**Background**

A robotics workshop wants a full-size bipedal humanoid robot for research into walking and for showing people what such a robot can do. It must stand eye to eye with visitors, walk, gesture, handle light objects and look at whoever speaks to it. One will be built. It works indoors on dry, level floors at 10 to 30 °C, and whenever it is powered it hangs on slack straps from the workshop's hoist.

**Goals**

- Stand 1,600 mm tall, within 20 mm.
- Walk at 0.2 m/s and stand on one leg.
- Sink 150 mm into a crouch on both legs and rise again.
- Hold 1 kg in each hand with the forearms level.
- Turn and nod its head, move its eyes, blink, and move each finger of both hands separately.
- See, hear and judge distance.
- Run for 30 minutes on its own batteries.

**Constraints**

- Volume: one robot a year.
- Mass ready to walk: 90 kg at most, so that two people can steady it.
- With its arms hanging it must pass a door 700 mm wide.
- Supply: 24 V DC, to suit the workshop's chargers and bench supplies.
- The hoist straps end in two shackles with 10 mm pins.
- A person beside the robot, or one across the room, must be able to cut every drive.
- Bought parts and outside work: aim for €90,000.
- The maker is a small robotics workshop with its own assembly and electronics benches. Its suppliers offer casting, moulding, sheet metal work, welding, machining, printing in plastic and metal, laminating, gear cutting, cutting of soft materials, circuit boards and painting, besides the usual catalogue parts.

**Design reasoning**

**1. What one leg must carry**

I budget 73 kg. My estimate by limb comes to 77 kg: 20 kg a leg and 37 kg for the rest. I size for 79 kg, with 1 kg in each hand.

The worst steady case is standing on one leg. The body then hangs 87 mm to one side of the hip and the other leg 174 mm: 9.81 × (39 × 0.087 + 20 × 0.174) = 67 N m. Hip spacing sets this torque, so the hips are only 174 mm apart. Legs 154 mm wide over their side plates leave 20 mm between these, and 4 mm between the knee caps.

**2. Drives that fit a narrow leg**

Strain-wave reducers drive the main joints. Planetary gearheads cost less, but 10 arcmin of play at the hip moves the ankle 1.8 mm, and the other joints add theirs.

A 150 W hip motor is 89 mm long with its encoder. Set straight on the reducer, outside the leg, it would reach 87 + 77 + 89 = 253 mm from the robot's middle, where the wrists hang at 243 mm. So the motors of hip pitch, knee and ankle pitch lie across the limb, between the side plates. HTD 3M belts, 20 to 48 teeth, run under a cover 35 mm deep and bring 100:1 to 240:1. The ankle's pitch motor can then sit about 170 mm up the shin. Hip yaw and roll are belted too. Ankle roll is the exception: a flat motor, 29 mm long, sits straight on its reducer.

Complete actuators for 22 axes, at an assumed €3,500 each, would take €77,000 of the €90,000. I buy reducer component sets, cross-roller bearings and motors, and make the housings.

| Axis and case | Needs, N m | Rated / peak |
|---|---|---|
| Hip roll, one leg | 67 | 87 / 175 |
| Hip pitch, 16 kg leg raised 45°, centre at 0.39 m | 43 | 62 / 124 |
| Knee, 150 mm crouch, 30 kg at 0.206 m | 61 | 87 / 175 |
| Ankle pitch, 775 N at 60 mm | 47 | 52 / 107 |
| Ankle roll, 775 N at 35 mm | 27 | 31 / 107 |
| Waist pitch, 31 kg at 0.25 m, leaning 30° | 38 | 87 / 175 |
| Elbow, forearm level: 1 kg at 0.35 m, its own 1.7 kg at 0.2 m | 6.8 | 9 / 38 |
| Shoulder, arm straight out: 1 kg at 0.635 m, its own 6 kg at 0.2 m | 18 | 17 / 54 |
| Wrist tilt: 1 kg at 0.156 m, its own 0.5 kg at 0.1 m | 2.0 | 2.5 / 5 |
| Finger, 1 kg over four, at 38 mm | 0.09 | 0.25 / 0.6 |

The yaws need little torque (31 N m rated), but their bearings alone carry a leg or the upper body in tilt, so they get size 25 too.

For speed, one 0.2 m step a second lets the knee go from 15° to 45° and back in 0.8 s. That peaks at 15 × 2π / 0.8 = 118°/s, against 130, and lifts the foot 42 mm.

**3. Joints held on both sides**

Hip roll and pitch, knee, both ankle axes, waist pitch and shoulder roll are forks: the reducer on one side, a stub in a 6804 bearing on the other. A cantilevered joint saves a plate but leaves no free shaft end for an absolute encoder. The stub is titanium because steel would short the field of the magnet in its end. The eleven motor axes without an idle side (yaws, shoulder pitches, twists and elbows) get inductive home switches.

The three hip axes meet in one point, as do the two ankle axes, which keeps the leg's kinematics simple.

On a size 25 joint, eight M6 screws on a 30 mm circle carry 175 N m: 175 / 0.015 / 8 = 1,460 N each. Friction at 14 kN preload and 0.15 gives 2,100 N.

**4. A skeleton without tooling**

Castings need patterns, and a welded frame distorts its bearing seats. For one robot I mill plates and join them with screws and dowels. Leg side plates are 8 mm 7075; steel would weigh 2.8 times as much. Webs and torso are 6061. The inner leg plates are pocketed from within down to a 2.5 mm skin, since no side cover hides them.

**5. Feet that feel the floor**

All load passes through a six-axis sensor rated 2,000 N, 2.6 times the standing load. Below it, four rubber buffers carry the sole plate. The heel block clears that plate by 6 mm, so it cannot bypass the sensor. The foot is 168 × 295 mm.

**6. Shoulders that pass a door**

Reducer, plate and motor of the shoulder pitch are 97 mm deep. Outside the chest they would make the robot about 800 mm wide; inside, it is 618 mm over the shoulders. The pitch axis rises 6.5° outward, so the yoke turns parallel to the chest's sloping side.

**7. Hands and face**

Each finger has its own worm gearmotor, which holds its grip without current; a link bends the second joint. At the 0.6 N m stall, the shaft's flat would press on nylon with 680 N over 1.3 × 4 mm, about 130 MPa, so an aluminium lever takes the torque and spreads it into the finger. A 36 mm gearmotor twists each forearm, crossed bus servos move the wrist, two more the neck, and micro servos the eyes and lids. That makes 43 driven axes. The head carries two eye cameras, microphones and ultrasonic rangers; a depth camera sits in the chest.

**8. Power, wiring and stopping**

Two 12 V, 16 Ah batteries in series hold 384 Wh, which allows a mean 768 W for 30 minutes. Drivers in one central rack would send the leads of five axes through each hip. Twelve two-axis boards sit near their motors instead, linked by power and CAN looms. The looms at hip, knee and ankle are tied on both sides of the joint, with a free loop between.

The stop button on the back, a radio receiver and the brake resistor's thermal switch all open one contactor, which cuts all 43 drives. I leave out holding brakes, for their mass and cost: the hoist takes the weight.

**Making**

- *Plates:* milled from stock thickness. Seats and recesses open to one face, and edge holes are drilled in jigs. Only the pelvis plate needs seats in both faces, for the hip drives below and the waist drive above; the torso roof has blind threads in both.
- *Hip and ankle crosses, knee and waist posts:* milled 7075 blocks. The crosses' 6.5 mm inner corners let a 12 mm cutter through.
- *Spacers, shafts, stubs:* turned; the input shafts' bearing journals are ground.
- *Servo and wrist brackets, hand frames:* 5052 sheet, laser cut and bent.
- *Covers:* sintered PA12, mostly 2.5 mm thick and painted. Laminating or forming would need a mould for nearly every shape.
- *Soles, side panels, waist band:* cut rubber and sewn fabric. The pelvis panels are soft so that a thigh swinging out can fold them in.
- *Bought:* reducers, bearings, motors, belts, servos, sensors, computers, batteries and switchgear.

**Assembly and service**

1. Fit the waist yaw drive and post to the pelvis plate.
2. Build each foot round its ankle cross and each hip round its hip cross, then close shin and thigh with their outer plates. Slide the motors to tension the belts.
3. Hang the legs from the pelvis plate; add the pelvis shells.
4. Add the waist plates, deck, batteries, front and rear plates, and roof.
5. Slide each arm in from the side with its flank plate.
6. Lay the looms; fit the head, shells and waist band.

With the chest shell off, the power board's plugs and blade fuses face the mechanic. With its plate off, a belt-driven input shaft draws out with its bearings, because the 13 mm bearing passes the flexspline's bore.

**Check**

- Height: met, 1,603 mm against 1,600 ± 20 mm.
- Door: met, 633 mm against 700 mm, with the thumbs folded and the arms 3° out, so that the hands clear the thighs.
- Mass: 77 kg estimated, 4 kg over my budget but under 90 kg; to be weighed.
- Walking and standing on one leg: steady torque and knee speed suffice on paper; the torques from acceleration must still be worked out, and both tested.
- Crouch: the 45° ankle limit allows 175 mm, and 150 mm is within the knee's rating; to be tested.
- 1 kg a hand, forearms level: met by calculation, with the elbow at 6.8 of 9 N m and the wrist at 2.0 of 2.5 N m. With the arm straight out the shoulder exceeds its rating, so only briefly.
- Head, eyes, lids and separate fingers: met. The head turns 60° each way and nods from 30° up to 18° down, the eyes turn 15° each way, the lids 55° in all, and each finger has its own motor.
- Seeing, hearing, judging distance: sensors fitted; to be tested.
- 30 minutes: to be tested.
- 24 V: met in voltage, by two 12 V batteries in series. The workshop must still say whether its chargers suit lithium polymer and its bench supplies the 10 A charge fuse.
- 10 to 30 °C: not shown; motor and driver temperatures under the covers must be measured at 30 °C.
- Shackles: the 20 mm openings of the two M8 lifting eyes take the pins; room for the shackles in the shell's 44 mm holes is to be tested. The load on the eyes and their threads in the 12 mm roof, when slack straps catch a fall, has to be calculated before release.
- Stopping: met beside the robot, by the button. From across the room it is to be tested: the receiver is fitted, but its hand transmitter has still to be bought.
- One a year: met, no part needs a mould or pattern.
- Cost: not costed; quotes have to be added up against the €90,000. Component sets, milled plates and sintered covers serve it.

Weak spots that stay open:

- Without power the robot folds, so it must never leave the hoist unless it is strapped into a cradle. A wheeled one that passes the door, for moving and storing it switched off, is still missing and must be added before release.
- At 80° of hip pitch only a few degrees of roll remain, and the head looks down less when turned. The controller must couple these limits.
- With legs parallel the feet are 6 mm apart, so the controller must move one leg aside for the other.
- The ankle reaches its steady limit with the load 67 mm ahead of its axis, well short of the toe at 213 mm. The controller must keep steady loads within that reach.

design.py (build123d, millimetres) builds the pieces and their assembly, and ends with product, the parts list, where each made piece names the folder of its shop programs. Part 1 of 5:

FILE: design.py
"""7XP, a full-size biped. It faces +y; its right side is +x. Limbs are drawn for the right side, from their joint."""

import math
from bisect import bisect
from collections import namedtuple
from contextlib import contextmanager
from copy import copy
from functools import cache, partial
from itertools import accumulate

from build123d import *


# ---------------------------------------------------------------- skeleton
ANKLE_Z, SHIN, THIGH = 110, 310, 315
HIP_X, HIP_Z = 87, 730
WAIST_Z = 1010
SHOULDER_X, SHOULDER_Z, SHOULDER_TILT = 243, 1275, 6.5
UPPER_ARM, FOREARM = 285, 255
NECK_Y, TILT_Z = 15, 1429
EYE_X, EYE_Y, EYE_Z, EYE_R = 51, 108, 1496, 40

STANCE = {1: (98, -50), -1: (144, -30)}  # each ankle, outward and forward of the middle
ARM_POSE = {1: dict(pitch=7, roll=3, twist=10, elbow=82), -1: dict(pitch=7, roll=7, twist=0, elbow=78)}
FINGER_POSE = 20

# ---------------------------------------------------------------- stock
PLATE, SHEET, WALL, PCB, LEAD_IN = 8, 3, 2.5, 1.6, 0.3
PRESS, SLIP = 0.01, 0.02  # one ring of each bearing is pressed and the other slides, so no press goes through the balls
PITCH = {2: 0.4, 2.5: 0.45, 3: 0.5, 4: 0.7, 5: 0.8, 6: 1, 8: 1.25}
CLEARANCE = {2: 2.4, 2.2: 2.6, 2.5: 2.9, 2.9: 3.4, 3: 3.4, 4: 4.5, 5: 5.5, 6: 6.6}
HEADS = {
    "ISO4762": {2: (3.8, 2), 2.5: (4.5, 2.5), 3: (5.5, 3), 4: (7, 4), 5: (8.5, 5), 6: (10, 6)},
    "ISO7380": {2.5: (4.7, 1.4), 3: (5.7, 1.65), 4: (7.6, 2.2), 5: (9.5, 2.75), 6: (10.5, 3.3)},
    "TAPPING": {2.2: (4.2, 1.83), 2.9: (5.5, 2.41)},
}
CAP, BUTTON, TAPPING = HEADS  # cap screws are class 12.9, button screws 10.9; both go in with medium threadlocker
BEARINGS = {686: (6, 13, 5), 6800: (10, 19, 5), 6804: (20, 32, 7), 6805: (25, 37, 7)}  # all sealed, 2RS
SHAFT_BEARINGS = {686: 0.008, 6800: PRESS}  # tight on m5 journals. The 686 passes through the flexspline, so a shaft draws out with its bearings and its wave generator
KEYS, KEY_LENGTH = {6: (2, 1.2), 8: (2, 1.2), 10: (3, 1.8), 12: (4, 2.5)}, 8  # DIN 6885 A, by shaft: width, depth in the shaft
CLIPS = {6: (5, 11, 0.7), 12: (9, 18.5, 1.1)}  # DIN 6799, by shaft: groove, outside, thickness
DOWEL, DOWEL_LENGTH = 4, 16

# ---------------------------------------------------------------- drives
Reducer = namedtuple("Reducer", "od pcd screw screw_length spline cup cup_length boss boss_height cup_bore cup_pcd cup_count cup_screw cup_screw_length race race_width ratio rated peak grams")
REDUCERS = {
    17: Reducer(60, 54, 3, 40, 7, 43, 24, 28, 6, 10, 19, 6, 4, 25, 36, 12, 120, 31, 54, (65, 35, 40, 130, 75)),
    20: Reducer(70, 62, 3, 45, 8, 51, 28, 32, 3, 16, 24, 8, 5, 25, 44, 14, 100, 52, 107, (105, 40, 75, 210, 130)),
    25: Reducer(85, 75, 4, 50, 10, 64, 33, 40, 4, 20, 30, 8, 6, 30, 56, 16, 100, 87, 204, (180, 68, 130, 340, 250)),
}
EFFICIENCY, RING_COUNT = 0.73, 12
PEAK_AMPS, OVERLOAD = 24, 4  # for a second a bridge gives twice its steady current, and a motor takes four times its own
Motor = namedtuple("Motor", "d length encoder pilot shaft reach pcd screw torque rpm amps watts grams")
MOTORS = {
    "Flat motor": Motor(47, 25, 6, 12, 6, 23, 22, 3, 0.11, 3500, 2.2, 40, (170, 60)),
    "Shoulder motor": Motor(47, 46, 6, 12, 6, 23, 22, 3, 0.2, 3500, 4, 75, (300, 120)),
    "Ankle motor": Motor(55, 24, 5, 20, 12, 27, 32, 3, 0.43, 2900, 6, 130, (210, 100)),
    "Motor 40": Motor(40, 71, 18, 14, 6, 24, 28, 3, 0.177, 6900, 6, 150, (340, 150)),
    "Motor 50": Motor(50, 96, 16, 18, 8, 24, 36, 4, 0.5, 5200, 12, 250, (680, 330)),
}
DIRECT = {"Flat motor": 17, "Shoulder motor": 17, "Ankle motor": 20}  # these carry the wave generator of such a reducer on their own shaft
BELT_PITCH, BELT_WIDTH, BELT_BACK, BELT_LEVEL = 3, 9, 1.2, PLATE + 5  # HTD 3M
SMALL_TEETH, LARGE_TEETH = 20, 48
TENSION = 1.5  # a motor slides so far each way
PILOT, STUB, STUB_PCD = 12, 37, 31
HOME_D, HOME_HOLE, HOME_GAP, HOME_SHORT, HOME_LONG = 6.5, 6.6, 1, 45, 60
ENCODER_D, ENCODER_HOLES, ENCODER_BORE, ENCODER_PLUG, PLUG_HOLE = 54, 40, 28, (0, 22), 9
DRIVER, DRIVER_HOLES, POWER, POWER_HOLES, TRAY = (90, 56), (80, 46), (200, 76), (190, 66), 5
DRIVER_PLUGS = {"motor A": (5.5, -13.4), "motor B": (5.5, 13.4), "in": (28, -7.2), "out": (28, 7.2), "sensor A": (24, -23.5), "sensor B": (24, 23.5)}
POWER_PLUGS = {"right arm": (-64, 20), "right leg": (-32, 20), "chest": (0, 20), "left leg": (32, 20), "left arm": (64, 20),
               "thermal": (-91, -18), "eyes": (-80, -18), "neck": (-63, -29), "servo converter": (-44, -28), "resistor": (-24, -33), "minus": (-8, -26), "plus": (8, -26), "key": (24, -26),
               "converters": (42, -28), "coil": (57, -33), "stop": (68, -33), "host": (63, -24), "radio": (80, -33), "inertial": (91, -22)}
MEGA_FIT, MINI_FIT, SMALL_PLUG, LUG, DRESSED = 25, 23, 8, 12, 3  # the heights of mated plugs, of a ring lug on its terminal, and of wires turned over on a plug
FUSES, FUSE_ROWS = {"left arm": 15, "left leg": 40, "chest": 20, "right leg": 40, "right arm": 15}, (2.5, -14)
HAND_BOARD, HAND_PLUGS = (68, 20), {**{k: (-27 + 18 * k, -6.5) for k in range(4)}, 4: (21, 6.5), "bus": (-21, 6.5)}
POST, POST_HEIGHT, POST_HOLE = 10, 22, 16
SERVO_WIDTH, SERVO_NOSE, SERVO_TAIL, SERVO_DEPTH, HORN_SPAN, HORN_PCD = 40, 13, 48, 36, 44, 20
SERVO_RISE = 55  # from the underside of the neck's servo bracket to the axis
WRIST_WIDTH, WRIST_TAIL, WRIST_HOLES, WRIST_TAB = 26, 32, (8, -22), 6  # the wrists' smaller servo, its holes, and the metal round them

# ---------------------------------------------------------------- legs
LEG = 77  # half the width over the side plates
INSIDE = LEG - PLATE
IDLE_X = STUB - INSIDE
SIDE_COVER = 35
SKIN_PLAY = 0.35  # between a white cover and each side plate, for the scatter of sintering and two coats of paint
CHEEK, TONGUE, TONGUE_R = 56, 39, 54
TONGUE_SHAPE, KNEE_WINDOW = [(0, 0, TONGUE_R), (17, -200, TONGUE_R - 17)], 82  # the tongue's back slopes in, and folds into the window of the thigh
CALF = (-54, -110, 8)  # the step below the knee lies against the thigh at 120 degrees
THIGH_SHAPE = [(0, 0, CHEEK), (0, -THIGH, CHEEK), (60, 11 - THIGH, -4), (92, 18 - THIGH, 3), (88, -125, 10)]
THIGH_BLUE = [(0, 0, CHEEK), (0, -THIGH, CHEEK), (85, 25 - THIGH, 10), (88, -125, 10)]
SHIN_SHAPE = [(92, 5, 3), (63.5, 5, 3), (0, 0, -59.5), CALF, (0, -SHIN, 42)]
SHIN_BLUE = [(82, -22, 8), (0, 0, -60), CALF, (-30, -32 - SHIN, 10), (27, -32 - SHIN, 10)]
WEB = 70
BRIDGE_Z, BRIDGE = -88, 14
CROSS_BACK = -26
UPRIGHT, UPRIGHT_NECK = 38, 28  # half the width of the uprights at hip and ankle
REAR_Y = CROSS_BACK - STUB
ANKLE_FRONT, HIP_FRONT, HIP_HALF = 80, 93, 43
YOKE_Z, YOKE = 116, 10
FOOT, HEEL, TOE = 84, -82, 213
RUBBER, SOLE, SOLE_FLOOR, BUFFER, CARRIER, SENSOR = 8, 12, 4, 15, 6, 22
SOLE_Z, SOLE_TOP = RUBBER - ANKLE_Z, RUBBER + SOLE - ANKLE_Z
CARRIER_Z = SOLE_Z + SOLE_FLOOR + BUFFER
SENSOR_Z = CARRIER_Z + CARRIER
BASE_Z = SENSOR_Z + SENSOR
SPRUNG = 6  # the sole rises 4 at most on its buffers; what is fixed above the force sensor keeps this far from it
SHIN_SWEEP, SIDE_COVER_SWEEP = [(0, 0, 63), (8, 0, 63)], [(-10, -42, 45), (13, -42, 45)]  # what the ankle sweeps in pitch and roll together
BUFFERS = [(x, y) for x in (-52, 52) for y in (-48, 130)]
# Rows: height, half width, rear, front, corner radius
FOOT_ROWS = [(SOLE_TOP, FOOT, HEEL, TOE, 22), (-70, 84, -82, 212, 23), (-57, 82, -81, 206, 25), (-48.5, 79, -79, 190, 26), (-46.5, 78, -78, 164, 26), (-41, 73, -75, 148, 26), (-38, 67, -69, 128, 24)]

# ---------------------------------------------------------------- trunk, in heights above the floor
PELVIS_Z = 906
WAIST_HALF, WAIST_REAR, WAIST_FRONT, WAIST_R = 167, -148, 138, 68
PELVIS_ROWS = [(787, 157, -139, 130, 60), (792, 162, -144, 135, 61), (806, 165, -146, 137, 62), (880, WAIST_HALF, WAIST_REAR, WAIST_FRONT, WAIST_R)]
PELVIS_TOP, PELVIS_APRON, SKIRT_Z, SEAM_Y = 940, 808, 1030, -80
SIDE_PANEL, SIDE_FRONT, SIDE_FOOT, SIDE_LAP = 2, WAIST_FRONT - WAIST_R, 790, 850  # thickness, front edge, lower edge at the seam, and the foot of its glued lap
BAND_Z, BAND_TOP, HEM, CLOTH = 895, 1052, 22, 1
# Rows: height, half width, rear, front, fullness (2 is an ellipse)
CHEST_ROWS = [(BAND_TOP, 170, -152, 141, 4.8), (1080, 171, -157, 146, 4.8), (1130, 167, -160, 151, 4.6), (1190, 160, -162, 152, 4.5), (1270, 151, -160, 147, 4.5),
              (1320, 144, -152, 134, 4.5), (1345, 138, -140, 119, 4.5), (1360, 126, -124, 102, 4.4), (1366, 106, -108, 86, 4.2)]
CHEST_TOP = CHEST_ROWS[-1][0]
DECK_Z, ROOF_Z, ROOF, FRAME_Y, PANEL = 1074, 1322, 12, 85, 6
EYEBOLT_X = 121
GRILLE, GRILLE_Y, GRILLE_Z = (128, 88), -163, 1234
FAN, FAN_DEPTH, FAN_PITCH, FAN_HOLE = 60, 15, 50, 4.3  # 60 mm fan
KEY_Y, KEY_Z, AERIAL_X, AERIAL_Y = -158, 1308, 68, -100
BEZEL, BEZEL_Y, BEZEL_Z = (96, 134), 116, 1262
BATTERY, BATTERY_X, BATTERY_PAD = (70, 120, 100), 72, 1
XT90, XT90_SUNK, XT90_OUT, XT90_POLES = (10, 21), 8, 15, 11  # XT90 plug: section, length in the socket and out of it, pitch

# ---------------------------------------------------------------- arms
BARREL, BARREL_Y, CAP_Y, YOKE_X = 62, 70, 74, -84
SHOULDER_ROWS = [(-101, 65, -66, 66, 62), (-80, 65, -67, 67, 50), (-45, 63, -69, 69, 24), (0, BARREL, -BARREL_Y, BARREL_Y, 8)]
SHOULDER_SHAPE = [(0, 0, 62), (-82, 53, 9), (-67, -77, 9)]
BLOCK_Z, BLOCK, ROLL_Y = -50, 10, 37
TWIST_HOME_ANGLE, REBATE, REBATE_DEPTH = 60, 6, 2.5  # where the arm twist's home switch stands, and the step under the block that it sees
ARM_R, ELBOW_X = 46, -5
ARM_PROFILE = [(65, -104), (64, -143), (62, -158), (58.5, -174), (ARM_R, -219)]
# The elbow's facets, from its axis: the corners of its outline from the side (y, z, radius) and from behind (x, z, radius)
ELBOW_R, ELBOW_CREASE, ELBOW_FRONT, ELBOW_FOLD = 53, 26, 35, 125
ELBOW_SIDE = [(-43, 120, 4), (-43, ELBOW_CREASE, 4), (-29, -24, 4), (-9, -42, 4), (9, -42, 4), (ELBOW_FRONT - 4, -28, 4), (ELBOW_FRONT + 4, 55, -4), (80, 105, 4)]
ELBOW_BACK = [(-43, 120, 4), (-43, -14, 4), (-25, -42, 4), (25, -42, 4), (43, -14, 4), (43, 120, 4)]
ELBOW_CORNER, ELBOW_SLANT = 46.5, 40  # the two corner facets: how far out, and how far they face outward and down
CROOK = (52, -72, 30)  # the hollow in the forearm that the upper arm folds into
GEARMOTOR_Z, GEARMOTOR_LENGTH, HOUSING, HUB = -148, 92, 16, 11
WRIST_Z, WRIST_BALL, CROSS_REACH = -194, 42.5, 26  # the wrist tilts sideways here, and bends at the end of the forearm
FLAG_R, FLAG, FLAG_EDGE, FLAG_Z = 27.5, 2, 150, GEARMOTOR_Z - HOUSING - 2  # the twist hub's half disc: radius, thickness, direction of its edge, upper face
WRIST_R, KNUCKLE_Z, HAND_Z, HAND_X = 36, -112, -36, 17
HAND_ROWS = [(-102, 50, -9, 25, 5), (-88, 51, -17, 26, 5), (-62, 50, -29, 27, 4.4), (-44, 46, -33, 27, 3.6), (-30, 38, -30, 26, 3), (-18, 30, -26, 25, 2.4)]
FINGER, FINGER_R, FINGER_PITCH, THUMB_X, THUMB_Y = 38, 8.5, 23, -24, 14
FINGER_IN, FINGER_OUT, FINGER_LAP, FINGER_SHAFT = -6, 10.5, 2, 4
LEVER, LEVER_END = 4, 26.5
ANCHOR, CRANK = (-3.3, 4.7), (-3.3, -4.7)  # the finger link's pivots, from the knuckle and from the middle joint

# ---------------------------------------------------------------- head
HEAD_ROWS = [(1375, 86, -22, 104, 3.4), (1395, 96, -48, 132, 3.8), (1420, 101, -60, 142, 4), (1470, 103, -66, 146, 4.2), (1520, 102, -63, 144, 4.2),
             (1553, 97, -54, 137, 3.9), (1576, 84, -40, 122, 3.4), (1589, 60, -18, 98, 3), (1594, 30, 8, 70, 2.6)]
HEAD_TAPER, NOSE_Y = 0.1, 144.5
JAW = [(-70, 1421), (20, 1375), (44, 1375), (68, 1391)]  # the lower edge of the helmet, from the side
FACE_Y, NAPE, EAR_X, EAR_Y, EAR_Z, EAR_R = 68, 60, 104, 55, 1477, 36
HEAD_DECK_Z, HEAD_DECK = 1486, 4
MOUTH, MOUTH_Z, CHEEK_X, CHEEK_Z = (62, 20), 1428, 58, 1438

# ---------------------------------------------------------------- materials and finishes
AL6061, AL7075, AL5052, STEEL, TITANIUM, PA12 = "aluminium 6061-T6", "aluminium 7075-T6", "aluminium 5052-H32", "steel C45", "titanium grade 2", "PA12"
WHITE, BLUE, RED, BLACK, BARE = "#f1efe6 paint", "#0c3f9c paint", "#b5140f paint", "#17151a paint", "aluminium"

# ================================================================ features
X, Y, Z = Vector(1, 0, 0), Vector(0, 1, 0), Vector(0, 0, 1)
HERE, OVER, FAR = Location(), Rot(0, 180, 0), 2000
ADD, CUT, KEEP = Mode.ADD, Mode.SUBTRACT, Mode.INTERSECT
UP, DOWN = (Align.CENTER, Align.CENTER, Align.MIN), (Align.CENTER, Align.CENTER, Align.MAX)
PIECES, MAKERS = {}, {}


def made(name, material, finish, **words):
    """Lists a piece that the shop makes."""
    def enter(maker):
        PIECES[name], MAKERS[name] = dict(folder=name.lower().replace(" ", "_"), material=material, finish=finish, **words), maker
        return maker
    return enter


def bought(name, what, finish=None, **words):
    """Lists a piece that is bought."""
    def enter(maker):
        PIECES[name], MAKERS[name] = dict(bought=what, **({"finish": finish} if finish else {}), **words), maker
        return maker
    return enter


def seat(origin, z=Z, y=None):
    """A place whose z points out of the work."""
    z = Vector(z).normalized()
    y = Vector(y) if y is not None else Y if abs(z.Z) > 0.99 else Z
    return Location(Plane(origin, x_dir=y.cross(z), z_dir=z))


def polar(r, angle):
    return r * math.cos(math.radians(angle)), r * math.sin(math.radians(angle))


def circle_of(pcd, count, z=0, start=0):
    return [Pos(*polar(pcd / 2, start + 360 * k / count), z) for k in range(count)]


def corners_of(width, height, z=0):
    return [Pos(i * width / 2, j * height / 2, z) for i in (-1, 1) for j in (-1, 1)]


def tangent(a, b):
    """The line from one circle (u, v, r) to the next, anticlockwise round an outline, and its outward normal; r < 0 is a hollow."""
    span = Vector(b[0] - a[0], b[1] - a[1])
    normal = Vector(*polar(1, math.degrees(math.atan2(span.Y, span.X) - math.acos((a[2] - b[2]) / span.length))))
    return Vector(a[:2]) + normal * a[2], Vector(b[:2]) + normal * b[2], normal


def wrapped(circles, inset=0):
    """The outline that a band takes round these circles."""
    circles = [(u, v, r - inset) for u, v, r in circles]
    lines = [tangent(a, b) for a, b in zip(circles, circles[1:] + circles[:1])]
    with BuildSketch(mode=Mode.PRIVATE) as shape:
        with BuildLine():
            for (start, end, _), (after, _, _) in zip(lines, lines[1:] + lines[:1]):
                Line(start, end)
                TangentArc(end, after, tangent=end - start)
        make_face()
    return shape.sketch


def outline(points, r=0):
    """A polygon with its corners rounded."""
    area = sum(a[0] * b[1] - a[1] * b[0] for a, b in zip(points, [*points[1:], points[0]]))
    with BuildSketch(mode=Mode.PRIVATE) as shape:
        Polygon(*(points if area > 0 else points[::-1]), align=None)
        if r:
            fillet(shape.vertices(), r)
    return shape.sketch


def both_sides(points, r=0):
    """An outline from its right half."""
    return outline([*points, *((-u, v) for u, v in reversed(points))], r)


def panel(u0, u1, v0, v1, r=0):
    return outline([(u0, v0), (u1, v0), (u1, v1), (u0, v1)], r)


def disc(d, u=0, v=0):
    with BuildSketch(mode=Mode.PRIVATE) as shape:
        with Locations((u, v)):
            Circle(d / 2)
    return shape.sketch


def slab(sketch, axis, low, high, mode=ADD, at=(HERE,)):
    """Extrudes a sketch along X (drawn in y, z), Y (x, z) or Z (x, y)."""
    plane = Plane.YZ.offset(low) if axis is X else Plane.XZ.offset(-high) if axis is Y else Plane.XY.offset(low)
    extrude([face for place in at for face in (place * (plane * sketch)).faces()], high - low, mode=mode)


def block(x0, x1, y0, y1, z0, z1, mode=ADD):
    slab(panel(x0, x1, y0, y1), Z, z0, z1, mode)


def turned(profile, mode=ADD, at=(HERE,)):
    """Revolves a half section of (r, z) about z."""
    with BuildPart(mode=Mode.PRIVATE) as body:
        revolve((Plane.XZ * outline(profile)).faces(), Axis.Z)
    add([place * body.part for place in at], mode=mode)


def rod(d, z0, z1, mode=ADD, at=(HERE,)):
    with Locations(*(place * Pos(0, 0, z0) for place in at)):
        Cylinder(d / 2, z1 - z0, align=UP, mode=mode)


def flats(d, z0, z1, mode=ADD, at=(HERE,), count=12):
    with BuildSketch(mode=Mode.PRIVATE) as shape:
        RegularPolygon(d / 2, count, major_radius=mode is ADD)
    slab(shape.sketch, Z, z0, z1, mode, at)


def bore(d, depth, places, point=0):
    """A seat with its lead-in, sunk from each place's z = 0."""
    turned([(0, 0), (d / 2 + LEAD_IN, 0), (d / 2, -LEAD_IN), (d / 2, -depth), (0, -depth - point)], CUT, places)


def seat_size(number):
    """An input shaft's bearings are pressed on it and slide into their seats; the others are pressed into their seats."""
    return BEARINGS[number][1] + (SLIP if number in SHAFT_BEARINGS else -PRESS)


def bearing_seat(number, place):
    bore(seat_size(number), BEARINGS[number][2], [place])


def journal(number):
    """The radius of a shaft in this bearing."""
    return (BEARINGS[number][0] + SHAFT_BEARINGS.get(number, -SLIP)) / 2


def drill_point(d):
    return d / 2 / math.tan(math.radians(59))


class Fasteners:
    """Each place lies in the joint face, with z toward the piece that is fastened; grip is that piece's thickness."""

    def moved(self, places):
        other = copy(self)
        other.places = list(places)
        return other

    def at(self, *frames):
        return self.moved(frame * place for frame in frames for place in self.places)

    def on_side(self, side, axis=X):
        return self.moved(place for place in self.places if place.position.dot(axis) * side > 0)


class Dowels(Fasteners):
    """Pressed into an edge, and a sliding fit in the plate that they locate."""

    def __init__(self, grip, places):
        self.grip, self.places = grip, list(places)

    def clear(self):
        rod(DOWEL + SLIP, 0, self.grip, CUT, self.places)

    def ream(self):
        r, floor = (DOWEL - PRESS) / 2, self.grip - DOWEL_LENGTH - 1.5
        turned([(0, 0), (r, 0), (r, floor), (0, floor - drill_point(2 * r))], CUT, self.places)


class Screws(Fasteners):
    """through: the thickness of a plate that is tapped right through."""

    def __init__(self, kind, d, length, grip, places, through=None):
        self.kind, self.d, self.length, self.grip, self.places, self.through = kind, d, length, grip, list(places), through
        self.depth = through or length - grip + (1.5 if kind == TAPPING else 1.5 * PITCH[d] + 0.25)

    def clear(self, sink=0):
        """Clearance holes, counterbored so far above the head's seat."""
        r, head = CLEARANCE[self.d] / 2, math.ceil(HEADS[self.kind][self.d][0] + 0.5) / 2
        top = [(head, self.grip), (head, self.grip + sink), (0, self.grip + sink)] if sink else [(0, self.grip)]
        turned([(0, 0), (r, 0), (r, self.grip), *top], CUT, self.places)

    def tap(self):
        """Tapped holes, or pilot holes for tapping screws."""
        if self.through or self.kind == TAPPING:
            return rod(round(0.8 * self.d, 1) if self.kind == TAPPING else self.d, -self.depth, 0, CUT, self.places)
        core, floor = self.d - PITCH[self.d], -self.depth - 2 * PITCH[self.d]
        turned([(0, 0), (self.d / 2, 0), (self.d / 2, -self.depth), (core / 2, -self.depth), (core / 2, floor), (0, floor - drill_point(core))], CUT, self.places)

    def boss(self, mode, height=80, d=10):
        rod(d, 0, height, mode, self.places)

    def ready_cleared(self):
        """The clearance holes that a bought part comes with."""
        flats(CLEARANCE[self.d], 0, self.grip, CUT, self.places)

    def ready_tapped(self):
        flats(self.d, -self.depth, 0, CUT, self.places)

    def threads(self):
        """The tapped holes, as a bought part lists them."""
        return [thread(self.d, place.position, (place * Pos(0, 0, -self.depth)).position) for place in self.places]


def thread(d, start, end, male=False, pitch=None):
    return {"male": male, "d": d, "pitch": pitch or PITCH[d], "from": listed(start), "to": listed(end)}


def listed(vector, digits=3):
    return [round(v, digits) + 0.0 for v in Vector(vector)]


def even(rows, count):
    """Rows at even steps, on curves that pass through the given ones and never overshoot them."""
    steps = [math.hypot(b[0] - a[0], max(abs(v - u) for u, v in zip(a[1:4], b[1:4]))) for a, b in zip(rows, rows[1:])]
    rates = [[(v - u) / h for u, v in zip(a, b)] for a, b, h in zip(rows, rows[1:], steps)]
    slopes = [rates[0], *([2 * p * q / (p + q) if p * q > 0 else 0 for p, q in zip(a, b)] for a, b in zip(rates, rates[1:])), rates[-1]]
    starts, out = [0, *accumulate(steps)], []
    for i in range(count):
        s = i * starts[-1] / (count - 1)
        k = min(bisect(starts, s), len(steps)) - 1
        t, h = (s - starts[k]) / steps[k], steps[k]
        out.append([(1 + 2 * t) * (1 - t) ** 2 * a + t * (1 - t) ** 2 * h * p + t * t * (3 - 2 * t) * b + t * t * (t - 1) * h * q for a, b, p, q in zip(rows[k], rows[k + 1], slopes[k], slopes[k + 1])])
    return out


def full_section(z, half, rear, front, n, count=28, taper=0):
    """A superellipse, as one closed spline that starts at the rear; with taper it narrows toward the rear."""
    power = lambda v: math.copysign(abs(v) ** (2 / n), v)
    fine = [Vector(power(math.sin(t)), -power(math.cos(t))) for t in (k * math.pi / 200 for k in range(401))]
    run = [0, *accumulate((b - a).length for a, b in zip(fine, fine[1:]))]
    spots = [(bisect(run, s := run[-1] * k / count) - 1, s) for k in range(count)]
    unit = [fine[i] + (fine[i + 1] - fine[i]) * ((s - run[i]) / (run[i + 1] - run[i])) for i, s in spots]
    points = [Vector(p.X * half * (1 + taper * (p.Y - 0.3)), (rear + front) / 2 + p.Y * (front - rear) / 2, z) for p in unit]
    return Face(Wire([Edge.make_spline(points, periodic=True, parameters=list(range(count + 1)))]))


def egg_section(*row):
    return full_section(*row, taper=HEAD_TAPER)


def boxy_section(z, half, rear, front, r):
    return (Pos(0, 0, z) * panel(-half, half, rear, front, r)).face()


@cache
def lofted(rows, wall, section, count, shut):
    rows, inner = even(rows, count), []
    for k, (z, half, rear, front, n) in enumerate(rows):
        a, b = rows[max(k - 1, 0)], rows[min(k + 1, count - 1)]
        leans = [math.atan2(way * (a[i] - b[i]), b[0] - a[0]) for i, way in ((1, 1), (2, -1), (3, 1))]
        drop = sum(map(math.sin, leans)) / 3 if shut else 0
        side, back, fore = (wall * (1 - math.sin(t) * drop) / max(math.cos(t), 0.25) for t in leans)
        inner.append([z - wall * drop, half - side, rear + back, front - fore, n - wall * (section is boxy_section)])
    if wall:
        inner[0][0] = rows[0][0] - 0.5
        inner[-1][0] = rows[-1][0] - wall if shut else rows[-1][0] + 0.5
    with BuildPart(mode=Mode.PRIVATE) as body:
        loft([section(*row) for row in inner], ruled=wall > 0 and section is boxy_section)
    return body.part


def skin(rows, wall=0, section=full_section, count=18, shut=True):
    """A smooth body through rows, or with wall the room inside it: open below, and above unless it is shut."""
    return lofted(tuple(rows), wall, section, count, shut)


def mirrored(part):
    with BuildPart() as other:
        mirror(part, about=Plane.YZ)
    return other.part


def round_end(part, axis, r, end=-1):
    fillet(part.faces().sort_by(axis)[end].outer_wire().edges(), r)


def bevel_end(part, axis, size, end=-1):
    chamfer(part.faces().sort_by(axis)[end].outer_wire().edges(), size)


def bead(r, z, high, half):
    """A ring round a shell of this radius."""
    turned([(r - 1, z - half), (r + 0.5 * high, z - half), (r + high, z - 0.4 * half), (r + high, z + 0.4 * half), (r + 0.5 * high, z + half), (r - 1, z + half)])


# ================================================================ standard parts
def make_screw(kind, d, length):
    across, high = HEADS[kind][d]
    with BuildPart() as screw:
        flats(d, -length, 0)
        flats(across, 0, high, count=24) if kind == CAP else rod(across, 0, high)
        with BuildSketch(Plane.XY.offset(high)):
            RegularPolygon((0.42 if kind == CAP else 0.3) * d, 6, major_radius=False)
        extrude(amount=-0.55 * high, mode=CUT)
    return screw.part


def make_nut(d, across, high):
    with BuildPart() as nut:
        with BuildSketch():
            RegularPolygon(across / 2, 6, major_radius=False)
            Circle(d / 2, mode=CUT)
        extrude(amount=high)
    return nut.part


def make_set_screw(d, length):
    with BuildPart() as screw:
        flats(d, -length, 0)
        with BuildSketch():
            RegularPolygon(d / 4, 6, major_radius=False)
        extrude(amount=-0.39 * length, mode=CUT)
    return screw.part


@bought("Dowel", f"ISO2338 {DOWEL}x{DOWEL_LENGTH}", "steel")
def make_dowel():
    with BuildPart() as pin:
        rod(DOWEL, 0, DOWEL_LENGTH)
    return pin.part


def key_outline(width):
    return wrapped([(0, s * (KEY_LENGTH - width) / 2, width / 2) for s in (-1, 1)])


def make_key(width):
    with BuildPart() as key:
        slab(key_outline(width), Z, 0, width)
    return key.part


def key_seat(shaft, z):
    """The floor of a keyway, on the -y side of a shaft."""
    return seat((0, KEYS[shaft][1] - shaft / 2, z), -Y)


def shaft_keyway(shaft, z):
    slab(key_outline(KEYS[shaft][0]), Z, 0, shaft, CUT, [key_seat(shaft, z)])


def hub_keyway(shaft):
    width, depth = KEYS[shaft]
    block(-width / 2, width / 2, depth - shaft / 2 - width - 0.15, 0, -FAR, FAR, CUT)


def make_clip(shaft):
    """It opens toward +y."""
    groove, across, thick = CLIPS[shaft]
    with BuildPart() as clip:
        rod(across, 0, thick)
        rod(groove, 0, thick, CUT)
        slab(both_sides([(0.42 * groove, 0), (0.42 * groove, 0.4 * groove), (0.3 * across, across / 2)]), Z, 0, thick, CUT)
    return clip.part


for _width in (2, 3, 4):
    bought(f"Shaft key {_width}", f"parallel key DIN 6885 A {_width} x {_width} x {KEY_LENGTH}", "steel", material=STEEL)(partial(make_key, _width))
for _shaft, (_groove, _, _) in CLIPS.items():
    bought(f"E-clip {_groove}", f"DIN6799 {_groove}", "blackened steel")(partial(make_clip, _shaft))


def make_bearing_ring(number, outer):
    bore, across, width = BEARINGS[number]
    race = round(bore + 0.32 * (across - bore), 1)
    with BuildPart() as ring:
        rod(across if outer else race, 0, width)
        rod(race + 0.4 if outer else bore, 0, width, CUT)
    return ring.part


for _number in BEARINGS:
    bought(f"Bearing {_number} inner", f"BEARING {_number}")(partial(make_bearing_ring, _number, False))
    bought(f"Bearing {_number} outer", f"BEARING {_number}")(partial(make_bearing_ring, _number, True))


MAGNET, MAGNET_HOLE = (6, 3), 6.1


@bought("Encoder magnet", "MAGNET 6x3")  # magnetised across
@bought("Cap magnet", "MAGNET 6x3")  # magnetised along its axis
def make_magnet():
    with BuildPart() as magnet:
        rod(MAGNET[0], 0, MAGNET[1])
    return magnet.part


def make_cable_tie(d):
    """The cable runs along y."""
    with BuildPart() as tie:
        block(-4, 4, -7, 7, 0, TIE_BASE)
        slab(disc(d + 2.4, 0, tie_height(d)) - disc(d + 0.4, 0, tie_height(d)), Y, -1.8, 1.8)
    return tie.part


def tie_height(d):
    return TIE_BASE + 0.5 + d / 2


def tie_at(d, point, normal, along):
    return Tie(d, seat(point, normal, along))


TIE_BASE, Tie = 2, namedtuple("Tie", "d place")
for _d in (5, 7, 8, 10):
    bought(f"Cable tie {_d}", f"adhesive tie mount 8 x 14, with a 3.6 tie round a {_d} mm cable", "white plastic", material="PA6", grams=0.5)(partial(make_cable_tie, _d))


# ================================================================ strain-wave drives
# A drive's z = 0 is the face of its plate on which the reducer stands; z points through the plate, to the motor's end.
# Spigots centre each part of a stack on the next, and flange sealant in their faces keeps the grease in.
FLAT, RECESS = 0.5, 2  # the depths of a shaft's flat, and of the recess that centres a circular spline
END_FLOAT = 0.2  # so that a short stack doesn't squeeze a shaft's bearings
REGISTER = 1.5  # the height of a spigot


def stack(size):
    """From the plate to the output face."""
    return REDUCERS[size].cup_length + REDUCERS[size].race_width + 1


def ring_screws(size):
    r = REDUCERS[size]
    return Screws(CAP, r.screw, r.screw_length, PLATE + r.cup_length, circle_of(r.pcd, RING_COUNT, -r.cup_length))


def cup_screws(size, through=None):
    """From the output face."""
    r = REDUCERS[size]
    return Screws(CAP, r.cup_screw, r.cup_screw_length, r.race_width + 1 + r.boss_height, circle_of(r.cup_pcd, r.cup_count, start=22.5 * (size == 25)), through)


def motor_screws(name):
    m = MOTORS[name]
    return Screws(BUTTON, m.screw, *((10, PLATE - RECESS) if name in DIRECT else (12, PLATE)), circle_of(m.pcd, 4, start=45))


def pilot_hole(places, through=None):
    """The reamed hole that centres a reducer or a stub."""
    bore(PILOT, through or 5, places, 0 if through else drill_point(PILOT))


def output_face(size, place, through=None):
    cup_screws(size, through).at(place).tap()
    pilot_hole([place], through)


def grub(across, length, z):
    """Where a set screw's top lies when its tip bears so far from the axis."""
    return seat((0, across + length, z), Y)


def grub_hole(d, bore, across, z):
    rod(d, 0, across / 2 + 1, CUT, [seat((0, 0, z), Y)])


def grub_thread(d, bore, across, z):
    return [thread(d, (0, across / 2, z), (0, bore / 2, z))]


def make_circular_spline(size):
    r = REDUCERS[size]
    with BuildPart() as ring:
        rod(r.od, -r.spline, 0)
        rod(r.cup + 2.96, -r.spline - REGISTER, REGISTER)
        rod(r.cup + 0.2, -r.spline - REGISTER, REGISTER, CUT)
        ring_screws(size).ready_cleared()
    return ring.part


def make_flexspline(size):
    r = REDUCERS[size]
    floor, top, wall = -r.cup_length, r.boss_height - r.cup_length, 0.6
    with BuildPart() as cup:
        turned([(r.cup_bore / 2, floor), (r.boss / 2, floor), (r.boss / 2, top - wall), (r.cup / 2, top - wall), (r.cup / 2, -0.5), (r.cup / 2 - wall, -0.5), (r.cup / 2 - wall, top), (r.cup_bore / 2, top)])
        cup_screws(size).at(Pos(0, 0, -stack(size))).ready_cleared()
    return cup.part


HUB_TOP = -2


def wave_hub(size):
    """Bore, diameter and lower face. The hub is keyed, and lies between a collar and a clip."""
    return (MOTORS["Flat motor"].shaft, 12, -13) if size == 17 else (12, 19, -REDUCERS[size].spline - 7.5)


def wave_key(size):
    return (HUB_TOP + wave_hub(size)[2]) / 2


def clip_groove(size):
    """Diameter, from and to."""
    bore, _, low = wave_hub(size)
    return CLIPS[bore][0], low - CLIPS[bore][2] - 0.05, low


def make_wave_generator(size):
    r, (bore, hub, low) = REDUCERS[size], wave_hub(size)
    rim = r.cup / 2 - 0.7
    with BuildPart() as plug:
        turned([(bore / 2, low), (hub / 2, low), (hub / 2, 1 - r.spline), (rim - 6, 1 - r.spline), (rim - 6, -r.spline), (rim, -r.spline),
                (rim, -1), (rim - 6, -1), (rim - 6, HUB_TOP), (bore / 2, HUB_TOP)])
        hub_keyway(bore)
    return plug.part


def make_cross_roller(size, outer):
    r = REDUCERS[size]
    top, low, race = -r.cup_length, -r.cup_length - r.race_width, r.race / 2 + 0.2 * outer
    with BuildPart() as ring:
        if outer:
            turned([(race, low), (race, top), (r.cup / 2 - 1, top), (r.cup / 2 - 1, top + REGISTER),
                    (r.cup / 2 + 1.48, top + REGISTER), (r.cup / 2 + 1.48, top), (r.od / 2, top), (r.od / 2, low)])
            ring_screws(size).ready_tapped()
        else:
            turned([(0, low - 4), (PILOT / 2 - 0.5, low - 4), (PILOT / 2 - 0.02, low - 3.5), (PILOT / 2 - 0.02, low - 1), (race, low - 1), (race, top + REGISTER), (0, top + REGISTER)])
            bore(r.boss + SLIP, REGISTER, [Pos(0, 0, top + REGISTER)])  # centres the flexspline by its boss
            cup_screws(size).at(Pos(0, 0, low - 1)).ready_cleared()
            if size != 17:
                bearing_seat(686, Pos(0, 0, top))
                rod(11, top - 6, top, CUT)
    return ring.part


def make_spacer(size):
    r = REDUCERS[size]
    with BuildPart() as tube:
        rod(r.od, -r.cup_length, -r.spline)
        rod(r.cup + 3, -r.cup_length, -r.spline, CUT)
        chamfer(tube.edges().filter_by(GeomType.CIRCLE), LEAD_IN)
        ring_screws(size).clear()
    return tube.part


PULLEY_KEY = BELT_LEVEL + BELT_WIDTH / 2
COLLAR_D, WAVE_SEAT, PULLEY_SEAT = 15, 12 - SLIP, 10 - SLIP


def shaft_keys(size):
    """The shaft's size and the key's middle, under the wave generator and under the pulley."""
    return [(12, wave_key(size)), (10, PULLEY_KEY)]


def shaft_journals(size):
    """Diameter, from and to. Each is ground out over its lead-in, so that no ridge stays."""
    foot = END_FLOAT - REDUCERS[size].cup_length
    return [(2 * journal(686), foot - 5, foot), (2 * journal(6800), RECESS, PLATE + 1)]


def make_input_shaft(size, grinding=0, grooved=True):
    foot, low, top = END_FLOAT - REDUCERS[size].cup_length, wave_hub(size)[2] - 4, BELT_LEVEL + BELT_WIDTH + 2
    lower, upper, wave, pulley = journal(686) + grinding, journal(6800) + grinding, WAVE_SEAT / 2, PULLEY_SEAT / 2
    groove, start, end = clip_groove(size)
    with BuildPart() as shaft:
        turned([(0, foot - 5), (2.5, foot - 5), (lower, foot - 4.5), (lower, foot), (4, foot), (4, foot + 0.5), (5, foot + 0.5), (5, low), (wave - 0.5, low), (wave, low + 0.5), (wave, HUB_TOP),
                (COLLAR_D / 2, HUB_TOP), (COLLAR_D / 2, 0.5), (6, 0.5), (6, RECESS), (upper, RECESS), (upper, PLATE), (pulley, PLATE + 1), (pulley, top - 0.5), (pulley - 0.5, top), (0, top)])
        if grooved:
            slab(disc(COLLAR_D) - disc(groove), Z, start, end, CUT)
            for d, z in shaft_keys(size):
                shaft_keyway(d, z)
    return shaft.part


for _size, _r in REDUCERS.items():
    _set = f"strain wave reducer, component set size {_size}, {_r.ratio}:1, {_r.rated} N m rated, {_r.peak} N m peak"
    _bearing = f"cross-roller bearing for size {_size}, {_r.od} x {_r.race_width + 1}, sealed, with mounting holes and registers"
    bought(f"Circular spline {_size}", _set, "steel", grams=_r.grams[0])(partial(make_circular_spline, _size))
    bought(f"Flexspline {_size}", _set, "steel", grams=_r.grams[1])(partial(make_flexspline, _size))
    bought(f"Wave generator {_size}", _set, "blackened steel", grams=_r.grams[2])(partial(make_wave_generator, _size))
    bought(f"Cross roller {_size} outer", _bearing, "steel", grams=_r.grams[3], threads=ring_screws(_size).threads())(partial(make_cross_roller, _size, True))
    bought(f"Cross roller {_size} inner", _bearing, "steel", grams=_r.grams[4])(partial(make_cross_roller, _size, False))
    made(f"Spacer {_size}", AL6061, WHITE)(partial(make_spacer, _size))
for _size in (20, 25):
    made(f"Input shaft {_size}", STEEL, "blackened steel")(partial(make_input_shaft, _size))


def make_motor_case(name):
    m = MOTORS[name]
    with BuildPart() as case:
        rod(m.d, -m.length, 0)
        rod(32, -m.length - m.encoder, -m.length)
        bevel_end(case, Axis.Z, 1, end=0)
        rod(m.pilot - 0.1, 0, 2)
        rod(0.72 * m.d, 4 - m.length, -8, CUT)
        rod(m.shaft + 0.06, -m.length, 2, CUT)
        motor_screws(name).ready_tapped()
    return case.part


def make_motor_rotor(name):
    m = MOTORS[name]
    with BuildPart() as rotor:
        rod(m.shaft, 0.2 - m.length, m.reach)
        rod(0.72 * m.d - 1, 4.2 - m.length, -8.2)
        if name in DIRECT:
            groove, start, end = clip_groove(DIRECT[name])
            rod(m.shaft + 2, 2.5, PLATE - HUB_TOP)
            slab(disc(m.shaft + 2) - disc(groove), Z, PLATE - end, PLATE - start, CUT)
        shaft_keyway(m.shaft, PLATE - wave_key(DIRECT[name]) if name in DIRECT else PULLEY_KEY)
    return rotor.part


for _name, _m in MOTORS.items():
    _what = f"DC servo motor {_m.d} mm, 24 V {_m.watts} W, {_m.torque} N m, {_m.rpm} rpm, keyed shaft, with encoder"
    bought(f"{_name} case", _what, "black paint", grams=_m.grams[0], threads=motor_screws(_name).threads())(partial(make_motor_case, _name))
    bought(f"{_name} rotor", _what, "copper", grams=_m.grams[1])(partial(make_motor_rotor, _name))


def pitch_radius(teeth):
    return teeth * BELT_PITCH / 2 / math.pi


def pulley_radius(teeth):
    return pitch_radius(teeth) - 0.38


def make_pulley(teeth, bore):
    """Only the small ones have flanges: a belt is hooked round these, and slid on to the large one."""
    r, rim = pulley_radius(teeth), 1.5
    with BuildPart() as pulley:
        with BuildSketch(Plane.XY.offset(-rim)):
            Circle(r)
            with PolarLocations(r - 0.25, teeth, start_angle=180 / teeth):
                RegularPolygon(1, 4, mode=CUT)  # the round grooves
        extrude(amount=BELT_WIDTH + 2 * rim)
        if teeth == SMALL_TEETH:
            rod(2 * r + 5, 0, 1, ADD, [Pos(0, 0, z) for z in (-rim, BELT_WIDTH + rim - 1)])
        rod(bore, -rim, BELT_WIDTH + rim, CUT)
        hub_keyway(bore)
        grub_hole(3, bore, 2 * r, BELT_WIDTH / 2)
    return pulley.part


PULLEY_GRUBS = {10: 10, 8: 3, 6: 4}  # by bore; they only keep a pulley from wandering, and end below the grooves
for _teeth, _bore, _grams in ((LARGE_TEETH, 10, 48), (SMALL_TEETH, 6, 8), (SMALL_TEETH, 8, 7)):
    bought(f"Pulley {_teeth}T bore {_bore}", f"timing pulley HTD 3M, {_teeth} teeth, for a 9 mm belt, {'flanged' if _teeth == SMALL_TEETH else 'without flanges'}, bore {_bore} with keyway",
           BARE, grams=_grams,
           threads=grub_thread(3, _bore, 2 * pulley_radius(_teeth), BELT_WIDTH / 2))(partial(make_pulley, _teeth, _bore))


def belt_wheels(span, apart, radius):
    small = [(apart / 2, span), (-apart / 2, span)] if apart else [(0, span)]
    return [(0, 0, radius(LARGE_TEETH)), *((u, v, radius(SMALL_TEETH)) for u, v in small)]


def belt_span(length, apart=0):
    """How far from the reducer a belt of this length puts the motor, or two motors that stand so far apart."""
    span = length / 3
    for _ in range(20):
        wheels = belt_wheels(span, apart, pitch_radius)
        lines = [tangent(a, b) for a, b in zip(wheels, wheels[1:] + wheels[:1])]
        turns = [math.atan2(b[2].Y, b[2].X) - math.atan2(a[2].Y, a[2].X) for a, b in zip(lines[-1:] + lines, lines)]
        span += (length - sum((b - a).length for a, b, _ in lines) - sum(t % math.tau * w[2] for t, w in zip(turns, wheels))) / 2
    return span


def make_belt(length, apart):
    wheels = belt_wheels(belt_span(length, apart), apart, pulley_radius)
    with BuildPart() as belt:
        slab(wrapped(wheels, -BELT_BACK), Z, 0, BELT_WIDTH)
        slab(wrapped(wheels), Z, 0, BELT_WIDTH, CUT)
    return belt.part


class Drive:
    """A reducer on its plate, with its motor. The place's y points from the reducer to a motor that drives it by a belt."""

    def __init__(self, size, place, motor="Flat motor", belt=None, apart=0):
        self.size, self.place, self.motor, self.belt, self.apart = size, place, motor, belt, apart
        self.output = place * Pos(0, 0, -stack(size))
        if belt:
            self.motors = [place * Pos(u, v) for u, v, _ in belt_wheels(belt_span(belt, apart), apart, pitch_radius)[1:]]
            bought(f"Belt {belt}", f"timing belt HTD {belt}-3M-9", "black rubber", material="rubber", grams=round(belt / 45))(partial(make_belt, belt, apart))
        else:
            self.motors = [place * Pos(0, 0, PLATE) * Rot(0, 180, 0)]
        m, r = MOTORS[motor], REDUCERS[size]
        gearing, amps = r.ratio * (LARGE_TEETH / SMALL_TEETH if belt else 1), m.amps * len(self.motors)
        per_amp = m.torque / m.amps * gearing * EFFICIENCY
        self.rating = dict(rated=min(r.rated, int(per_amp * amps)), peak=min(r.peak, int(per_amp * min(PEAK_AMPS, OVERLOAD * amps))), speed=int(m.rpm * 6 / gearing / 10) * 10)

    def seats(self):
        """What the plate needs: a recess for the spline, screw holes, and the seats of bearing and motor."""
        m, floor = MOTORS[self.motor], [self.place * Pos(0, 0, RECESS) * OVER]
        bore(REDUCERS[self.size].cup + 3, RECESS, [self.place * OVER])
        rod(CLEARANCE[REDUCERS[self.size].screw], 0, PLATE, CUT, [self.place * p for p in circle_of(REDUCERS[self.size].pcd, RING_COUNT)])
        if not self.belt:
            bore(m.pilot, PLATE - RECESS, floor)
            return motor_screws(self.motor).at(*self.motors).clear()
        bearing_seat(6800, *floor)
        rod(16, 0, PLATE, CUT, [self.place])
        slot = lambda d: wrapped([(0, -TENSION, d / 2), (0, TENSION, d / 2)])
        slab(slot(m.pilot), Z, 0, PLATE, CUT, self.motors)
        slab(slot(CLEARANCE[m.screw] + 0.1), Z, 0, PLATE, CUT, motor_screws(self.motor).at(*self.motors).places)

    def home(self, way):
        """The tip of a home switch, which stands in the plate beside the stack and sees an edge of the driven link pass."""
        out = Plane(self.place).z_dir
        return seat(self.output.position + Vector(way).normalized() * home_track(self.size) + out * HOME_GAP, out)


def home_track(size):
    """The radius at which a home switch stands."""
    return REDUCERS[size].od / 2 + HOME_D / 2 + 1


def home_holes(*places):
    rod(HOME_HOLE, 0, HOME_LONG, CUT, places)


def make_home_switch(length):
    with BuildPart() as switch:
        rod(HOME_D, 0, length)
    return switch.part


for _length, _grams in ((HOME_SHORT, 9), (HOME_LONG, 12)):
    bought(f"Home switch {_length}", f"inductive proximity sensor {HOME_D} x {_length}, 2 mm on all metals, 10 to 30 V, NPN", "stainless steel", grams=_grams)(partial(make_home_switch, _length))


def belt_cover_screws(drive):
    """Between the two runs of the belt."""
    return Screws(BUTTON, 3, 12, 5, [Pos(0, y, PLATE) for y in (48, round(belt_span(drive.belt)) - 26)], PLATE)


def make_belt_cover(drive):
    shape, screws, wall = [(0, 0, 26.5), (0, belt_span(drive.belt) + TENSION, 15)], belt_cover_screws(drive), 1.5
    skirt, top = PLATE + 4.5, BELT_LEVEL + BELT_WIDTH + 3
    with BuildPart() as cover:
        slab(wrapped(shape), Z, skirt, top + wall)
        slab(wrapped(shape, wall), Z, skirt, top, CUT)
        rod(10, 0, top - PLATE, ADD, screws.places)
        screws.clear(top)
    return cover.part


# The idle side of a joint: a stub in a 6804, with a magnet that the encoder board reads. z = 0 is the plate's inner face.
STUB_SCREWS = Screws(CAP, 3, 12, 6, circle_of(STUB_PCD, 4, start=45))
MAGNET_SEAT = (MAGNET_HOLE, MAGNET[1] - 0.5)
ENCODER_PLACES = circle_of(ENCODER_HOLES, 2, PLATE)
BOARD_SCREWS = Screws(BUTTON, 3, 8, PCB, ENCODER_PLACES, PLATE)
CAP_SCREWS = Screws(BUTTON, 3, 12, PCB + 4, ENCODER_PLACES, PLATE)
LOW_CAP_SCREWS = Screws(BUTTON, 3, 10, PCB + 1.6, ENCODER_PLACES, PLATE)


def idle_seat(place):
    bearing_seat(6804, place * OVER)
    rod(ENCODER_BORE, 0, PLATE, CUT, [place])
    rod(PLUG_HOLE, 0, PLATE, CUT, [place * Pos(*ENCODER_PLUG)])  # for the encoder's plug
    BOARD_SCREWS.at(place).tap()


def stub_face(place, through=None):
    Screws(CAP, 3, 12, 6, STUB_SCREWS.places, through).at(place).tap()
    pilot_hole([place], through)


@made("Stub shaft", TITANIUM, WHITE)
def make_stub_shaft():
    end, shoulder, spigot = STUB + BEARINGS[6804][2], STUB - 2 * END_FLOAT, PILOT / 2 - 0.02
    with BuildPart() as stub:
        turned([(0, -3), (spigot - 0.5, -3), (spigot, -2.5), (spigot, 0), (19, 0), (19, STUB_SCREWS.grip), (11.5, STUB_SCREWS.grip), (11.5, shoulder),
                (journal(6804), shoulder), (journal(6804), end - 0.5), (9.5, end), (0, end)])
        rod(MAGNET_SEAT[0], end - MAGNET_SEAT[1], end, CUT)
        STUB_SCREWS.clear()
    return stub.part

@bought("Cable bush", "cable bush for a 9 mm hole", "black plastic", material="PA6", grams=0.2)
def make_cable_bush():
    r = (PLUG_HOLE - 0.1) / 2
    with BuildPart() as bush:
        turned([(3.5, 2.2), (r, 2.2), (r, 0), (5.3, 0), (5.3, -0.8), (3.5, -0.8)])
    return bush.part


@made("Encoder board", "FR4", "green")
def make_encoder_board():
    with BuildPart() as board:
        rod(ENCODER_D, 0, PCB)
        rod(3.2, -PLATE, PCB, CUT, ENCODER_PLACES)
    return board.part


def make_encoder_cap(d, edge, high, wall, screws, ease=round_end):
    screws = screws.at(Pos(0, 0, -PLATE))
    with BuildPart() as cap:
        rod(d, 0, high)
        ease(cap, Axis.Z, edge)
        rod(d - 2 * edge, 0, high - wall, CUT)
        rod(10, PCB, high - 0.5, ADD, screws.places)
        screws.clear(high)
    return cap.part


@made("Ankle cap", PA12, BLUE)
def make_ankle_cap():
    return make_encoder_cap(62, 3, 8, 1.5, CAP_SCREWS)


@made("Knee cap", PA12, WHITE)
def make_knee_cap():
    return make_encoder_cap(2 * CHEEK - 4, 5, 8, 1.5, CAP_SCREWS)


@made("Hip encoder cap", PA12, WHITE)
def make_hip_encoder_cap():  # low, to pass the other thigh's
    return make_encoder_cap(59, 1.6, 5, 1.2, LOW_CAP_SCREWS, bevel_end)


DRIVER_SCREWS = Screws(BUTTON, 3, 12, TRAY + PCB, corners_of(*DRIVER_HOLES), PLATE)
POWER_SCREWS = Screws(BUTTON, 3, 12, TRAY + PCB, corners_of(*POWER_HOLES), PANEL)


def pegs(at, pins, turn=0):
    """The two locating pegs of a Mega-Fit header."""
    return [(3, Pos(*at) * Rot(0, 0, turn) * Pos(s * max(2.85 * pins / 2 + 2.3, 6.2), -3)) for s in (1, -1)]


def make_board(size, screws, holes=()):
    with BuildPart() as board:
        slab(panel(-size[0] / 2, size[0] / 2, -size[1] / 2, size[1] / 2, 3), Z, 0, PCB)
        rod(screws.d + 0.2, 0, PCB, CUT, screws.places)
        for d, place in holes:
            rod(d, 0, PCB, CUT, [place])
    return board.part


@made("Driver board", "FR4", "green")
def make_driver_board():
    return make_board(DRIVER, DRIVER_SCREWS, pegs(DRIVER_PLUGS["in"], 8) + pegs(DRIVER_PLUGS["out"], 8, 180))


@made("Power board", "FR4", "red")
def make_power_board():
    looms = [peg for name in FUSES for peg in pegs(POWER_PLUGS[name], 8, 180)]
    holders = [(2.4, Pos(POWER_PLUGS[name][0], FUSE_ROWS[0])) for name in ("left leg", "right leg")]
    return make_board(POWER, POWER_SCREWS, looms + holders + pegs(POWER_PLUGS["servo converter"], 4) + pegs(POWER_PLUGS["converters"], 2))


def make_tray(size, screws, rim=10, props=()):
    w, h = size[0] / 2, size[1] / 2
    with BuildPart() as tray:
        slab(panel(-w, w, -h, h, 4), Z, 0, 1.5)
        block(rim - w, w - rim, rim - h, h - rim, 0, 1.5, CUT)
        rod(screws.d + 4, 0, screws.grip - PCB, ADD, [*screws.places, *props])
        screws.clear()
    return tray.part


@made("Driver tray", PA12, "black plastic")
def make_driver_tray():
    return make_tray(DRIVER, DRIVER_SCREWS)


@made("Power tray", PA12, "black plastic")
def make_power_tray():
    return make_tray(POWER, POWER_SCREWS, props=[Pos(x, s * (POWER[1] / 2 - 4)) for x, s in ((-48, 1), (0, 1), (48, 1), (0, -1))])


# A post stands on a plate; a cover is screwed to its side.
def post_screws(plate, length=16):
    return Screws(BUTTON, 3, length, plate, [Rot(180, 0, 0)])


def post_cover_screws(grip=WALL, length=8):
    return Screws(BUTTON, 3, length, grip, [seat((0, POST / 2, POST_HOLE), Y)], POST)


@made("Cover post", AL6061, BARE)
def make_cover_post():
    with BuildPart() as post:
        Box(POST, POST, POST_HEIGHT, align=UP)
        post_screws(PLATE).tap()
        post_cover_screws().tap()
    return post.part


# ================================================================ legs
def on_edge(shape, side, share, inset):
    """A point (y, z) inside a straight side of a limb's outline, and that side's outward normal."""
    start, end, normal = tangent(shape[side], shape[(side + 1) % len(shape)])
    point = start + (end - start) * share - normal * inset
    return (point.X, point.Y), Vector(0, normal.X, normal.Y)


def cover_screws(shape, spots):
    """Tapping screws through both side plates into a white cover."""
    return Screws(TAPPING, 2.9, 16, PLATE, [seat((s * INSIDE, *on_edge(shape, *spot, 6)[0]), s * X) for s in (1, -1) for spot in spots])


def side_posts(shape, spots):
    return [seat((LEG, *point), X, normal) for point, normal in (on_edge(shape, *spot, WALL + POST / 2) for spot in spots)]


def toward(angle):
    """A direction in the side view, from straight up toward the front."""
    return Vector(0, *polar(1, 90 - angle))


def idle_side(z, lead=Z):
    return seat((-INSIDE, 0, z), -X, lead)


ANKLE_ROLL = Drive(20, seat((0, ANKLE_FRONT, 0), Y), "Ankle motor")
ANKLE_PITCH = Drive(20, seat((INSIDE, 0, -SHIN), X, toward(13)), "Motor 50", 447)
KNEE = Drive(25, seat((INSIDE, 0, -THIGH), X, toward(34)), "Motor 50", 300)
HIP_PITCH = Drive(25, seat((INSIDE, 0, 0), X, toward(170)), "Motor 40", 486, apart=46)
HIP_ROLL = Drive(25, seat((0, HIP_FRONT, 0), Y), "Motor 50", 282)
ROLL_IDLE, HIP_IDLE, KNEE_IDLE, ANKLE_IDLE = seat((0, REAR_Y, 0), -Y), idle_side(0, -Z), idle_side(-THIGH), idle_side(-SHIN)
PITCH_STUB, ROLL_STUB = seat((IDLE_X, 0, 0), -X), seat((0, CROSS_BACK, 0), -Y)
YAW_OUTPUT = Pos(0, 0, YOKE_Z + YOKE)


def pitch_output(size):
    return seat((INSIDE - stack(size), 0, 0), X)


def make_cross(size, roll, half):
    out, front, thick = pitch_output(size).position.X, roll.output.position.Y, {20: 14, 25: 17}[roll.size]
    with BuildPart() as cross:
        slab(panel(IDLE_X, out, CROSS_BACK, front, 1), Z, -half, half)
        slab(panel(IDLE_X + 13, out - 17, CROSS_BACK + 13, front - thick, 6.5), Z, -half, half, CUT)
        output_face(size, pitch_output(size))
        output_face(roll.size, roll.output)
        stub_face(PITCH_STUB)
        stub_face(ROLL_STUB)
    return cross.part


@made("Ankle cross", AL7075, WHITE)
def make_ankle_cross():
    return make_cross(ANKLE_PITCH.size, ANKLE_ROLL, 20)


@made("Hip cross", AL7075, WHITE)
def make_hip_cross():
    return make_cross(HIP_PITCH.size, HIP_ROLL, 22)


# ---------------------------------------------------------------- foot
BASE_TOP = BASE_Z + PLATE
BASE_FRONT_SCREWS, BASE_REAR_SCREWS = (Screws(CAP, 4, 16, PLATE, [seat((x, y, BASE_TOP), -Z) for x in (-26, 0, 26)]) for y in (ANKLE_FRONT + PLATE / 2, REAR_Y - PLATE / 2))
BASE_FRONT_DOWELS, BASE_REAR_DOWELS = (Dowels(PLATE, [seat((x, y, BASE_TOP), -Z) for x in (-13, 13)]) for y in (ANKLE_FRONT + PLATE / 2, REAR_Y - PLATE / 2))
HOOD_FRONT_SCREWS, HOOD_REAR_SCREWS = (Screws(BUTTON, 3, 8, 3, [seat((s * UPRIGHT, y, -18), s * X) for s in (1, -1)]) for y in (ANKLE_FRONT + PLATE / 2, REAR_Y - PLATE / 2))
HEEL_SCREWS = Screws(BUTTON, 3, 16, REAR_Y - PLATE - HEEL, [seat((x, REAR_Y - PLATE, -36), -Y) for x in (-33, 33)], PLATE)
SENSOR_TOP_SCREWS = Screws(CAP, 5, 16, PLATE, circle_of(44, 4, BASE_Z, 45))
SENSOR_FOOT_SCREWS = Screws(BUTTON, 5, 12, CARRIER, [Pos(0, 0, SENSOR_Z) * Rot(180, 0, 0) * p for p in circle_of(66, 4, start=45)])
BUFFER_TOP_SCREWS = Screws(BUTTON, 4, 10, CARRIER, [Pos(0, 0, BUFFER)])
BUFFER_FOOT_SCREWS = Screws(BUTTON, 4, 8, SOLE_FLOOR, [Rot(180, 0, 0)])
BUFFER_PLACES = [Pos(x, y, SOLE_Z + SOLE_FLOOR) for x, y in BUFFERS]
TOE_POSTS = [Pos(x, TOE - 14, SOLE_Z + SOLE_FLOOR) for x in (-28, 28)]
TOE_POST_SCREWS, TOE_SCREWS = post_screws(SOLE_FLOOR, 12).at(*TOE_POSTS), post_cover_screws(7, 12).at(*TOE_POSTS)
FOOT_COVER_SCREWS = Screws(TAPPING, 2.9, 19, SOLE, [seat((x, HEEL + 8, SOLE_TOP), -Z) for x in (-60, 60)])
SENSOR_PLACE, SENSOR_PLUG = Rot(0, 0, 180), seat((0, 50, SENSOR_Z + 7), Y)
HOOD_HALF, HOOD_NOSE, HOOD_FOOT, ANKLE_ROCK = UPRIGHT + 3, 120, -30, 20
# Rows of the hood's pointed arch: y, half width, where its flanks spring, height, radius of the crown
HOOD_ROWS = [(HEEL - 1, HOOD_HALF, -14, 45, 19), (-26, HOOD_HALF, 0, 47, 23), (30, HOOD_HALF, 1, 46, 24), (ANKLE_FRONT + PLATE, HOOD_HALF, -2, 41, 27), (HOOD_NOSE, 37, -12, 31, 22)]


def sole_outline(inset=0):
    return panel(inset - FOOT, FOOT - inset, HEEL + inset, TOE - inset, FOOT_ROWS[0][4] - inset)


@made("Sole", "rubber", "black rubber")
def make_sole():
    with BuildPart() as sole:
        slab(sole_outline(), Z, -ANKLE_Z, SOLE_Z)
        heads = BUFFER_PLACES + TOE_POSTS
        rod(9, -ANKLE_Z, SOLE_Z, CUT, [Pos(p.position.X, p.position.Y) for p in heads])
        for p in FOOT_COVER_SCREWS.places:
            slab(panel(p.position.X - 4, p.position.X + 4, HEEL - 5, p.position.Y + 4, 3.9), Z, -ANKLE_Z, SOLE_Z, CUT)
    return sole.part
